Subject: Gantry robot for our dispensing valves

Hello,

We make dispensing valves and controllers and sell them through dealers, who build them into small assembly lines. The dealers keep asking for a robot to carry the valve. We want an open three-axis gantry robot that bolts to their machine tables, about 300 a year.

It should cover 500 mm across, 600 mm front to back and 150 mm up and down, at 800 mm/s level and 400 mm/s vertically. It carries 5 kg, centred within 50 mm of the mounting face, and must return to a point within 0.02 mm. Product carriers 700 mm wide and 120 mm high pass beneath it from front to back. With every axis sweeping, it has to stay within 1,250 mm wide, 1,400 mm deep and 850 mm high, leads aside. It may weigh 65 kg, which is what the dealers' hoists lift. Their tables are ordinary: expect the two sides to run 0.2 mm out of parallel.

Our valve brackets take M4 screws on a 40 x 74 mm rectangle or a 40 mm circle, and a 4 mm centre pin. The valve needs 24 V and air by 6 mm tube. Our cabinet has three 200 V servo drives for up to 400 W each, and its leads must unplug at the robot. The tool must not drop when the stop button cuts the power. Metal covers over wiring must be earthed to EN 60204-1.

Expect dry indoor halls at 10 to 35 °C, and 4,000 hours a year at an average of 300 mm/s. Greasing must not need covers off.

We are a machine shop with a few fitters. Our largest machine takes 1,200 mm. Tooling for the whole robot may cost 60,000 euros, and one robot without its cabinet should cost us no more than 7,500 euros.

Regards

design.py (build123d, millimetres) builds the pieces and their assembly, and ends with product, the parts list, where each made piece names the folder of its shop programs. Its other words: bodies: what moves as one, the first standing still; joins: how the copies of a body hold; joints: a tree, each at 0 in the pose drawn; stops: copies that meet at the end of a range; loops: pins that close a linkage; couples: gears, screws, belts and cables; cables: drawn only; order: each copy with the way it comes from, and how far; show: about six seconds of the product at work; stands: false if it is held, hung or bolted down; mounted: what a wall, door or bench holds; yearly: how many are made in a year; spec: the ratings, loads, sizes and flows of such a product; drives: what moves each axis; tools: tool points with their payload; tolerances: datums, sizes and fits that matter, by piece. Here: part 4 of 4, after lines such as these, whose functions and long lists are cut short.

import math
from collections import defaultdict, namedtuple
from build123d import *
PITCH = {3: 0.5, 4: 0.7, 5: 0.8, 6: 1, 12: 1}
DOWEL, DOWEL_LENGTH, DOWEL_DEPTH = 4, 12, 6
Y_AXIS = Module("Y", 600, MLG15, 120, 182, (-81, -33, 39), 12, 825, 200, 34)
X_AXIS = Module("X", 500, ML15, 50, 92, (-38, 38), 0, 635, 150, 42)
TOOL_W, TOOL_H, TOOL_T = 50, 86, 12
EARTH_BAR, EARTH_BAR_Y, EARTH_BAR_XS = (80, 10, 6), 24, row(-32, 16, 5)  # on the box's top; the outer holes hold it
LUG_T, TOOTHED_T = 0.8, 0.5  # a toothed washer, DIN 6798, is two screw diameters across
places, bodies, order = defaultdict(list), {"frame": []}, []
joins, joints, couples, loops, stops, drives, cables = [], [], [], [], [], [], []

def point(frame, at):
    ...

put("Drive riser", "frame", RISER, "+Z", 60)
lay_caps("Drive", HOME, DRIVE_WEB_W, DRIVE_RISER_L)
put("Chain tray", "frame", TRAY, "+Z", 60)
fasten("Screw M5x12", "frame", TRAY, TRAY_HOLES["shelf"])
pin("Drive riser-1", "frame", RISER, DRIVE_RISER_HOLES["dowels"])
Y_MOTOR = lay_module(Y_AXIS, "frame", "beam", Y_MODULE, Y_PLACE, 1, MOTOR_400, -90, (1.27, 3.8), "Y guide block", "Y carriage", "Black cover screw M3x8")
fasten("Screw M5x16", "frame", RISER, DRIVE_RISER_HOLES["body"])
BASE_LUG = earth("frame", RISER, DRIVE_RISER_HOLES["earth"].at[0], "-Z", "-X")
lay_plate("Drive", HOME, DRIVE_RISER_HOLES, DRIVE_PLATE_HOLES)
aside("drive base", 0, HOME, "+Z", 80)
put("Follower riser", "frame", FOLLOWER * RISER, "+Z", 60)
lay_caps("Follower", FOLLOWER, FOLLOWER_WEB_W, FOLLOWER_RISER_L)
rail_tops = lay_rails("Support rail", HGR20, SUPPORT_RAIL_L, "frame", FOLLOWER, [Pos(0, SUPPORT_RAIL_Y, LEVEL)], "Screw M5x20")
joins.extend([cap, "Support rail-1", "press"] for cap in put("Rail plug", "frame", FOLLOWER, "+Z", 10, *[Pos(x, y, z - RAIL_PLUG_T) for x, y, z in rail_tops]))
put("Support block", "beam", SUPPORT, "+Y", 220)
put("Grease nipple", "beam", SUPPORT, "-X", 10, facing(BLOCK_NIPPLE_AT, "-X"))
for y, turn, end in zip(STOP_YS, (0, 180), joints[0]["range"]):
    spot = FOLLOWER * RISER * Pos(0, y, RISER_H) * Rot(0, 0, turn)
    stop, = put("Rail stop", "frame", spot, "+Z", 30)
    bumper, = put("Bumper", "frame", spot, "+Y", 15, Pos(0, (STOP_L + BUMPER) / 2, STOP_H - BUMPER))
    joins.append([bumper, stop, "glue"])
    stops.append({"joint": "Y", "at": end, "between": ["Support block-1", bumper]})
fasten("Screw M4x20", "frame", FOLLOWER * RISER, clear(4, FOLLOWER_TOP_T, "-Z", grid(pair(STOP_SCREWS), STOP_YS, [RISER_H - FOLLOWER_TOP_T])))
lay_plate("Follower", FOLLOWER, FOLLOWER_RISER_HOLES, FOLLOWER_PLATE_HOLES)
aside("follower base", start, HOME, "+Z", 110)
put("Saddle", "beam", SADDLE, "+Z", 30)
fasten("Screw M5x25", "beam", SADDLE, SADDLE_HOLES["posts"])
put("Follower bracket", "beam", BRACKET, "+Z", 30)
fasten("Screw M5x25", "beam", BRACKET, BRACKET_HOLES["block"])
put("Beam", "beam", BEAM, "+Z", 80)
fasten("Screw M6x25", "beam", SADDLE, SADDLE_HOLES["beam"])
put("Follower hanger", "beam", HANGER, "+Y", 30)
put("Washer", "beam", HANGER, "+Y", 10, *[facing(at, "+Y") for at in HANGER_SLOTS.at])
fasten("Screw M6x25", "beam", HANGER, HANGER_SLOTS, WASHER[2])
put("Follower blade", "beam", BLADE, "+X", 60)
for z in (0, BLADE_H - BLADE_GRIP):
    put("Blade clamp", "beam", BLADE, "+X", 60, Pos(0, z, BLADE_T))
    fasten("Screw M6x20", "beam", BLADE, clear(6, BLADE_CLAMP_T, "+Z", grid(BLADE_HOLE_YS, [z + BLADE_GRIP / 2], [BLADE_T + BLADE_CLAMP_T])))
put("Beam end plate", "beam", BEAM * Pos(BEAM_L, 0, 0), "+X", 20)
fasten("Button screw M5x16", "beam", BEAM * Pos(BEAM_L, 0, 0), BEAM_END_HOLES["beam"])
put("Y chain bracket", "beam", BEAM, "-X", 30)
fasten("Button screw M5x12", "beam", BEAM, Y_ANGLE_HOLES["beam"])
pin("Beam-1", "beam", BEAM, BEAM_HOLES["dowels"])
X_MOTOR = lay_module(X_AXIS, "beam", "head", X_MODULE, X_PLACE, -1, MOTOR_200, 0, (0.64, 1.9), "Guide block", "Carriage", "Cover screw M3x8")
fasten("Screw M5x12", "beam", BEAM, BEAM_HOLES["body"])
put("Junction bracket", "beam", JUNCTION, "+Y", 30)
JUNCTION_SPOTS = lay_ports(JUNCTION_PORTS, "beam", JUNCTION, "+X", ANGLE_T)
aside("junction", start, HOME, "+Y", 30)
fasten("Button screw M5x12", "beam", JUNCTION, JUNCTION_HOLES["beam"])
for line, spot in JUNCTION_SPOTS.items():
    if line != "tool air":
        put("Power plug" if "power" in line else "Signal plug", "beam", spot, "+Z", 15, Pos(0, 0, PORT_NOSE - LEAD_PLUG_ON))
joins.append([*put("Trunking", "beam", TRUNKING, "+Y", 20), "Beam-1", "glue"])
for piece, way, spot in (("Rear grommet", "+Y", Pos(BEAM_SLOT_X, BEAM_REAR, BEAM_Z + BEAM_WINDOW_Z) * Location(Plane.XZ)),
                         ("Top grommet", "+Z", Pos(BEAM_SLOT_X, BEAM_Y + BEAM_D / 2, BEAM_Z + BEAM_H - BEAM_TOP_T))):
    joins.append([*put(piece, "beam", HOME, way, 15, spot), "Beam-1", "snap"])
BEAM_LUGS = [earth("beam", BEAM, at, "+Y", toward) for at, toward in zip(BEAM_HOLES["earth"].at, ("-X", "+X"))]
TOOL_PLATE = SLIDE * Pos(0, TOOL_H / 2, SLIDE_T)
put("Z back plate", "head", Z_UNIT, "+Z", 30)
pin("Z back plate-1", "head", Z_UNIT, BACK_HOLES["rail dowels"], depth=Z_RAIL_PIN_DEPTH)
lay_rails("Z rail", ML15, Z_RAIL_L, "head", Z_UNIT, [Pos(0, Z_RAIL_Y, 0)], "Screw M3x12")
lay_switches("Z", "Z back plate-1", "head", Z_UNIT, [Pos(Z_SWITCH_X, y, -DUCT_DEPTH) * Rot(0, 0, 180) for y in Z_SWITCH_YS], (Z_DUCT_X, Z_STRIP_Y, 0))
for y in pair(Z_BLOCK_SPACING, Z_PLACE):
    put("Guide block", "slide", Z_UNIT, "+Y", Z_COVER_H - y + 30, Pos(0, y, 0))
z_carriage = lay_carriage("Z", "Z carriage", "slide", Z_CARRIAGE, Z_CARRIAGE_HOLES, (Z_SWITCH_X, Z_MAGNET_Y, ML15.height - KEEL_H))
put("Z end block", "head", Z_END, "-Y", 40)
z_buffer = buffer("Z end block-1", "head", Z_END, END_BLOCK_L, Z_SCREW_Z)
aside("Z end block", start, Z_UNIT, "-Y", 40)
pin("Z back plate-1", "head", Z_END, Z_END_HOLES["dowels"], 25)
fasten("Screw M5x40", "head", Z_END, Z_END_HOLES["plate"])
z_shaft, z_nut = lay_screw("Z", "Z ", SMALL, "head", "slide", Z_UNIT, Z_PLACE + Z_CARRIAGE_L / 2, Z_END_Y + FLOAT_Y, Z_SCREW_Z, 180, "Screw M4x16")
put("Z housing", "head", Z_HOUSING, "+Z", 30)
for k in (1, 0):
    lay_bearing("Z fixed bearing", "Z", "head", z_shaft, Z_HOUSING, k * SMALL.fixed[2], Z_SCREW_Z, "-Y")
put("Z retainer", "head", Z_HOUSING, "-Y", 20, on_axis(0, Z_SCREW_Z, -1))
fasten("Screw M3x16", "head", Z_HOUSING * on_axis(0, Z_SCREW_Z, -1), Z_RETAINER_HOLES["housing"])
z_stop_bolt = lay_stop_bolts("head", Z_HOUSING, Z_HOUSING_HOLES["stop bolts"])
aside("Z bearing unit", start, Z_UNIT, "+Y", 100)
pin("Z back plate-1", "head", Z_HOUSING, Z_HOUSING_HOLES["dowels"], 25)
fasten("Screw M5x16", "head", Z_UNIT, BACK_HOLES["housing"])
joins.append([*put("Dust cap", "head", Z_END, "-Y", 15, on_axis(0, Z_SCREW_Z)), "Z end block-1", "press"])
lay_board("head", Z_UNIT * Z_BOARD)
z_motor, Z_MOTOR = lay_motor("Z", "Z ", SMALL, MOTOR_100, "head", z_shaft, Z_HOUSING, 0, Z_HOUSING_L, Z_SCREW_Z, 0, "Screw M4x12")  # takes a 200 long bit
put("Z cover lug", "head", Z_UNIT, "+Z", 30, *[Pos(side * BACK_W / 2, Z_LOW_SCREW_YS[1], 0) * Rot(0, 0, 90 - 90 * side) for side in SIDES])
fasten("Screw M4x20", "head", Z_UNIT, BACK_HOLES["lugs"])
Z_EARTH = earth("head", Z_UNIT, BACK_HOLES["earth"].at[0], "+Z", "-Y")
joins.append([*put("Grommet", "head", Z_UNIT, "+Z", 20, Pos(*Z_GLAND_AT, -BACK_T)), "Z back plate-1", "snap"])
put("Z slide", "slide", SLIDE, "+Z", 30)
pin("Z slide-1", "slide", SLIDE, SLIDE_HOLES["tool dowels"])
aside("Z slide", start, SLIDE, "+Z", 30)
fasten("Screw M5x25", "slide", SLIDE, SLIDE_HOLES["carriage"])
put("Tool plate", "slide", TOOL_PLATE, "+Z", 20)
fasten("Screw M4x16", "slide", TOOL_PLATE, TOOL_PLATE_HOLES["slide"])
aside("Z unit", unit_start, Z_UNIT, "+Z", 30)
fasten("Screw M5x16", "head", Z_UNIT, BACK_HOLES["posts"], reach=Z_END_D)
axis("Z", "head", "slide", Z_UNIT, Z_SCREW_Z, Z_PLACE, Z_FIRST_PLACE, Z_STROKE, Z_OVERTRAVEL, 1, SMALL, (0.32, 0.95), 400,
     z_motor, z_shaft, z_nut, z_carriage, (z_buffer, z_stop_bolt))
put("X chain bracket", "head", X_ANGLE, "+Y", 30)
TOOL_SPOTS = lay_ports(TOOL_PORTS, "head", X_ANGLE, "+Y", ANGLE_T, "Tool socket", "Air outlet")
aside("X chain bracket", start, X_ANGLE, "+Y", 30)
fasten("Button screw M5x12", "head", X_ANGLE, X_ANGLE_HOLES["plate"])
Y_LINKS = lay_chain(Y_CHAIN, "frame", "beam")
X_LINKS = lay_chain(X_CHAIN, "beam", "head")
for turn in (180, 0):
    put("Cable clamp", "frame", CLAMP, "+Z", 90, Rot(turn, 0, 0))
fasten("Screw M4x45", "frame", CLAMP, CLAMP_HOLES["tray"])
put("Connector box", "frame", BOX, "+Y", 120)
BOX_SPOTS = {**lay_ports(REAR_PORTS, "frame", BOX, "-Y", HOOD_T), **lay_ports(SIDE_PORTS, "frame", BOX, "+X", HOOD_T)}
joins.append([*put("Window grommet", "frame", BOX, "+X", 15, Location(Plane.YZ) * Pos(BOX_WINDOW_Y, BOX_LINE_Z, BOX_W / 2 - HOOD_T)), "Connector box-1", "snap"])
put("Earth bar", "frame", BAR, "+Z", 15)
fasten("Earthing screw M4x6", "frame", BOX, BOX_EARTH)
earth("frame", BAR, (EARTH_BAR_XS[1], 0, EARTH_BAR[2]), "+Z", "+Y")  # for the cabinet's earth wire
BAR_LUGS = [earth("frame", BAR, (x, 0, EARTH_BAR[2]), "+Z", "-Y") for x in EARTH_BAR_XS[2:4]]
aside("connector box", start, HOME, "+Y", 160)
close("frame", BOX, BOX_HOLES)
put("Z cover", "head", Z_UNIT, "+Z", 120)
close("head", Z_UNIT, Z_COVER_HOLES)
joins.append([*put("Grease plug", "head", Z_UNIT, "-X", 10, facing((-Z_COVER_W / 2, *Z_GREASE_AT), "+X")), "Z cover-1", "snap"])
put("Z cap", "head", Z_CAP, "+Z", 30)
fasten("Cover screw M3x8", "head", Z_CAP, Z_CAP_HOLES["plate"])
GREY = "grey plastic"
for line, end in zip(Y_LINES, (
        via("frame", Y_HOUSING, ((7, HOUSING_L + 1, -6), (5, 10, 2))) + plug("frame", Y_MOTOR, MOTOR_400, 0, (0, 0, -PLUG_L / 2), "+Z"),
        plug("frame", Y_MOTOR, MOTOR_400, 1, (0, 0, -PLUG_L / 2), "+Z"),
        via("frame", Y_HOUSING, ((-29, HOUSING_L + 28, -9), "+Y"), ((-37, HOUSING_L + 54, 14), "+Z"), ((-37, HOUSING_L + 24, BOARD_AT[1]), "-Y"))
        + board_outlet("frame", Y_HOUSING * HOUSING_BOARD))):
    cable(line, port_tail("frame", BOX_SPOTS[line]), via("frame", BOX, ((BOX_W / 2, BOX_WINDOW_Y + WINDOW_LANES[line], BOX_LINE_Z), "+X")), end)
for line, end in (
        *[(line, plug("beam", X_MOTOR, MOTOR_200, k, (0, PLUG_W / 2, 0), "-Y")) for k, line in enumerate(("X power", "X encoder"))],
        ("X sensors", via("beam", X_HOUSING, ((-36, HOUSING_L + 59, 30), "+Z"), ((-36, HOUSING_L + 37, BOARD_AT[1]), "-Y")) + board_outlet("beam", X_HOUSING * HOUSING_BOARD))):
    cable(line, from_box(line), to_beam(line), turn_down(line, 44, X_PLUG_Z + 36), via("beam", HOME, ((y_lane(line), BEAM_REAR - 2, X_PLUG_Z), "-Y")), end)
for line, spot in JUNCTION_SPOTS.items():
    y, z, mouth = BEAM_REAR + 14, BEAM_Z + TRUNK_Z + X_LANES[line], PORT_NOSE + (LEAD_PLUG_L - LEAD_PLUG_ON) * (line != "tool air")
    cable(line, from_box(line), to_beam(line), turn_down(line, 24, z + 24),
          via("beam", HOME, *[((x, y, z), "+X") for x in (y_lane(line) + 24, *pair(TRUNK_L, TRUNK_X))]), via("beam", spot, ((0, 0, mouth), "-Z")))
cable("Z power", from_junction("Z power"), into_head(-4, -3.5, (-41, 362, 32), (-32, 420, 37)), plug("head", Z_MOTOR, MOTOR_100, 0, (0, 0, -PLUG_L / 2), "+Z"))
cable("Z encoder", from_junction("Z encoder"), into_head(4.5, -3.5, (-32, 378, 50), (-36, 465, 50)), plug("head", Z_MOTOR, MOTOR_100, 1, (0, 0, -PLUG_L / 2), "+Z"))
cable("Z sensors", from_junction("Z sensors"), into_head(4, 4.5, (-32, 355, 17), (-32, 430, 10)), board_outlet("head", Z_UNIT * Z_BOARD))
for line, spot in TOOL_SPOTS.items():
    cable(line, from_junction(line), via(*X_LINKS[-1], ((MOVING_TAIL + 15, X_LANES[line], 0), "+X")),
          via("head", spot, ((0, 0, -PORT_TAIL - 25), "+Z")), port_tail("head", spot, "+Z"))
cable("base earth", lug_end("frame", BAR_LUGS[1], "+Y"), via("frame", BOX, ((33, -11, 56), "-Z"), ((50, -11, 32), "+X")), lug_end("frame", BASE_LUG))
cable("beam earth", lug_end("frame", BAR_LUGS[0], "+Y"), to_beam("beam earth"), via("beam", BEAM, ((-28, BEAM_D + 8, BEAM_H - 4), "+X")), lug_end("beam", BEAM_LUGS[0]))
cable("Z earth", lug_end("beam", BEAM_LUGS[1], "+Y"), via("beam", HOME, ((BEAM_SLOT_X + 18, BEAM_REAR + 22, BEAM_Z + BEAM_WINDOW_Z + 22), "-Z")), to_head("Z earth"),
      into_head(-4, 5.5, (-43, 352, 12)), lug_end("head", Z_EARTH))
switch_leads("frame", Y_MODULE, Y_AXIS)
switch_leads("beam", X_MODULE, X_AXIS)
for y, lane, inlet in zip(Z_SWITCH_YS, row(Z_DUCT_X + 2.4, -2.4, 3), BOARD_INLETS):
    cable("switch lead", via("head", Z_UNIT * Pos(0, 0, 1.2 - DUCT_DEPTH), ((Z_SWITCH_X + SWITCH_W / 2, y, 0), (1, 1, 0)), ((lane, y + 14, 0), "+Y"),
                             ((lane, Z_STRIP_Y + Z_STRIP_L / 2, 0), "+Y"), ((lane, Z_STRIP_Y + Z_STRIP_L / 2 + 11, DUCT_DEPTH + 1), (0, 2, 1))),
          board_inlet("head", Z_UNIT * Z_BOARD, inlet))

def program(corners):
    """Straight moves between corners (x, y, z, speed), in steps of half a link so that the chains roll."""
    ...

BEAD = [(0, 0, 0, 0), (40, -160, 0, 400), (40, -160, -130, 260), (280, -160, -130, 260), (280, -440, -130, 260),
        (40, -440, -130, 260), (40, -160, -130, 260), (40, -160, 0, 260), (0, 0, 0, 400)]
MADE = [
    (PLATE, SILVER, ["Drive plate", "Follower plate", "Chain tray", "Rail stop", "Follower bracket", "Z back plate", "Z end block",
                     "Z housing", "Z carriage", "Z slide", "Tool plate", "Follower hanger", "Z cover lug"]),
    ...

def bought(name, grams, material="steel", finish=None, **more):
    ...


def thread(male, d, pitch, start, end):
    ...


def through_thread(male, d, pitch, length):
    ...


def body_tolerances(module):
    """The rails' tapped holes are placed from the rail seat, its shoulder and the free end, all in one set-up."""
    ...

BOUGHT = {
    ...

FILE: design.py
    "Grease plug": bought("rubber blanking grommet for a 10 hole", 0.6, "rubber", "black rubber"),
    "Trunking": bought("self-adhesive cable trunking 42 x 30 with retaining lips", 60, "PVC", GREY),
    "Earth bar": bought("earth bar 10 x 6, five M4", 38, "brass", "nickel", threads=[thread(False, 4, PITCH[4], (x, 0, 0), (x, 0, EARTH_BAR[2])) for x in EARTH_BAR_XS]),
    **{f"{use} screw M{d}x{length}": bought(f"button screw M{d}x{length} with captive toothed washer", grams, finish=finish, threads=through_thread(True, d, PITCH[d], TOOTHED_T - length))
       for use, d, length, grams, finish in (("Earthing", 3, 6, 0.6, "zinc steel"), ("Earthing", 4, 6, 1.2, "zinc steel"),
                                             ("Cover", 3, 8, 0.7, "zinc steel"), ("Black cover", 3, 8, 0.7, "blackened steel"))},
    "Earth lug": bought("ring terminal M4, 1.5 mm2", 1, "copper", "tin"),
    "Dowel": {"bought": f"ISO2338 {DOWEL}x{DOWEL_LENGTH}"},
    "Washer": {"bought": "ISO7089 M6"},
    **{piece: {"bought": f"{'ISO4762' if piece.startswith('Screw') else 'ISO7380'} {piece.split()[-1]}",
               "finish": "blackened steel" if piece == "Screw M3x30" else "stainless steel"}
       for piece in places if piece.startswith(("Screw M", "Button screw M"))}}

product = {
    "name": "Gantry dispensing robot",
    "yearly": 300,
    "pieces": {**{piece: {"folder": piece.lower().replace(" ", "_"), "material": material, "finish": finish}
                  for material, finish, pieces in MADE for piece in pieces}, **BOUGHT},
    "bodies": bodies,
    "joins": joins,
    "joints": joints,
    "couples": couples,
    "loops": loops,
    "stops": stops,
    "drives": drives,
    "tools": [{"on": "Tool plate-1", "at": point(TOOL_PLATE, (0, 0, TOOL_T)), "payload_kg": 5}],
    "cables": cables,
    "tolerances": {f"{module.name} body": body_tolerances(module) for module in (Y_AXIS, X_AXIS)},
    "order": order,
    "show": program(BEAD),
    "stands": False,
    "mounted": ["Drive plate-1", "Follower plate-1"],
    "spec": {"grams": 55000, "loads": [{"on": "Tool plate-1", "newtons": 50, "way": [0, 0, -1]}]},
}
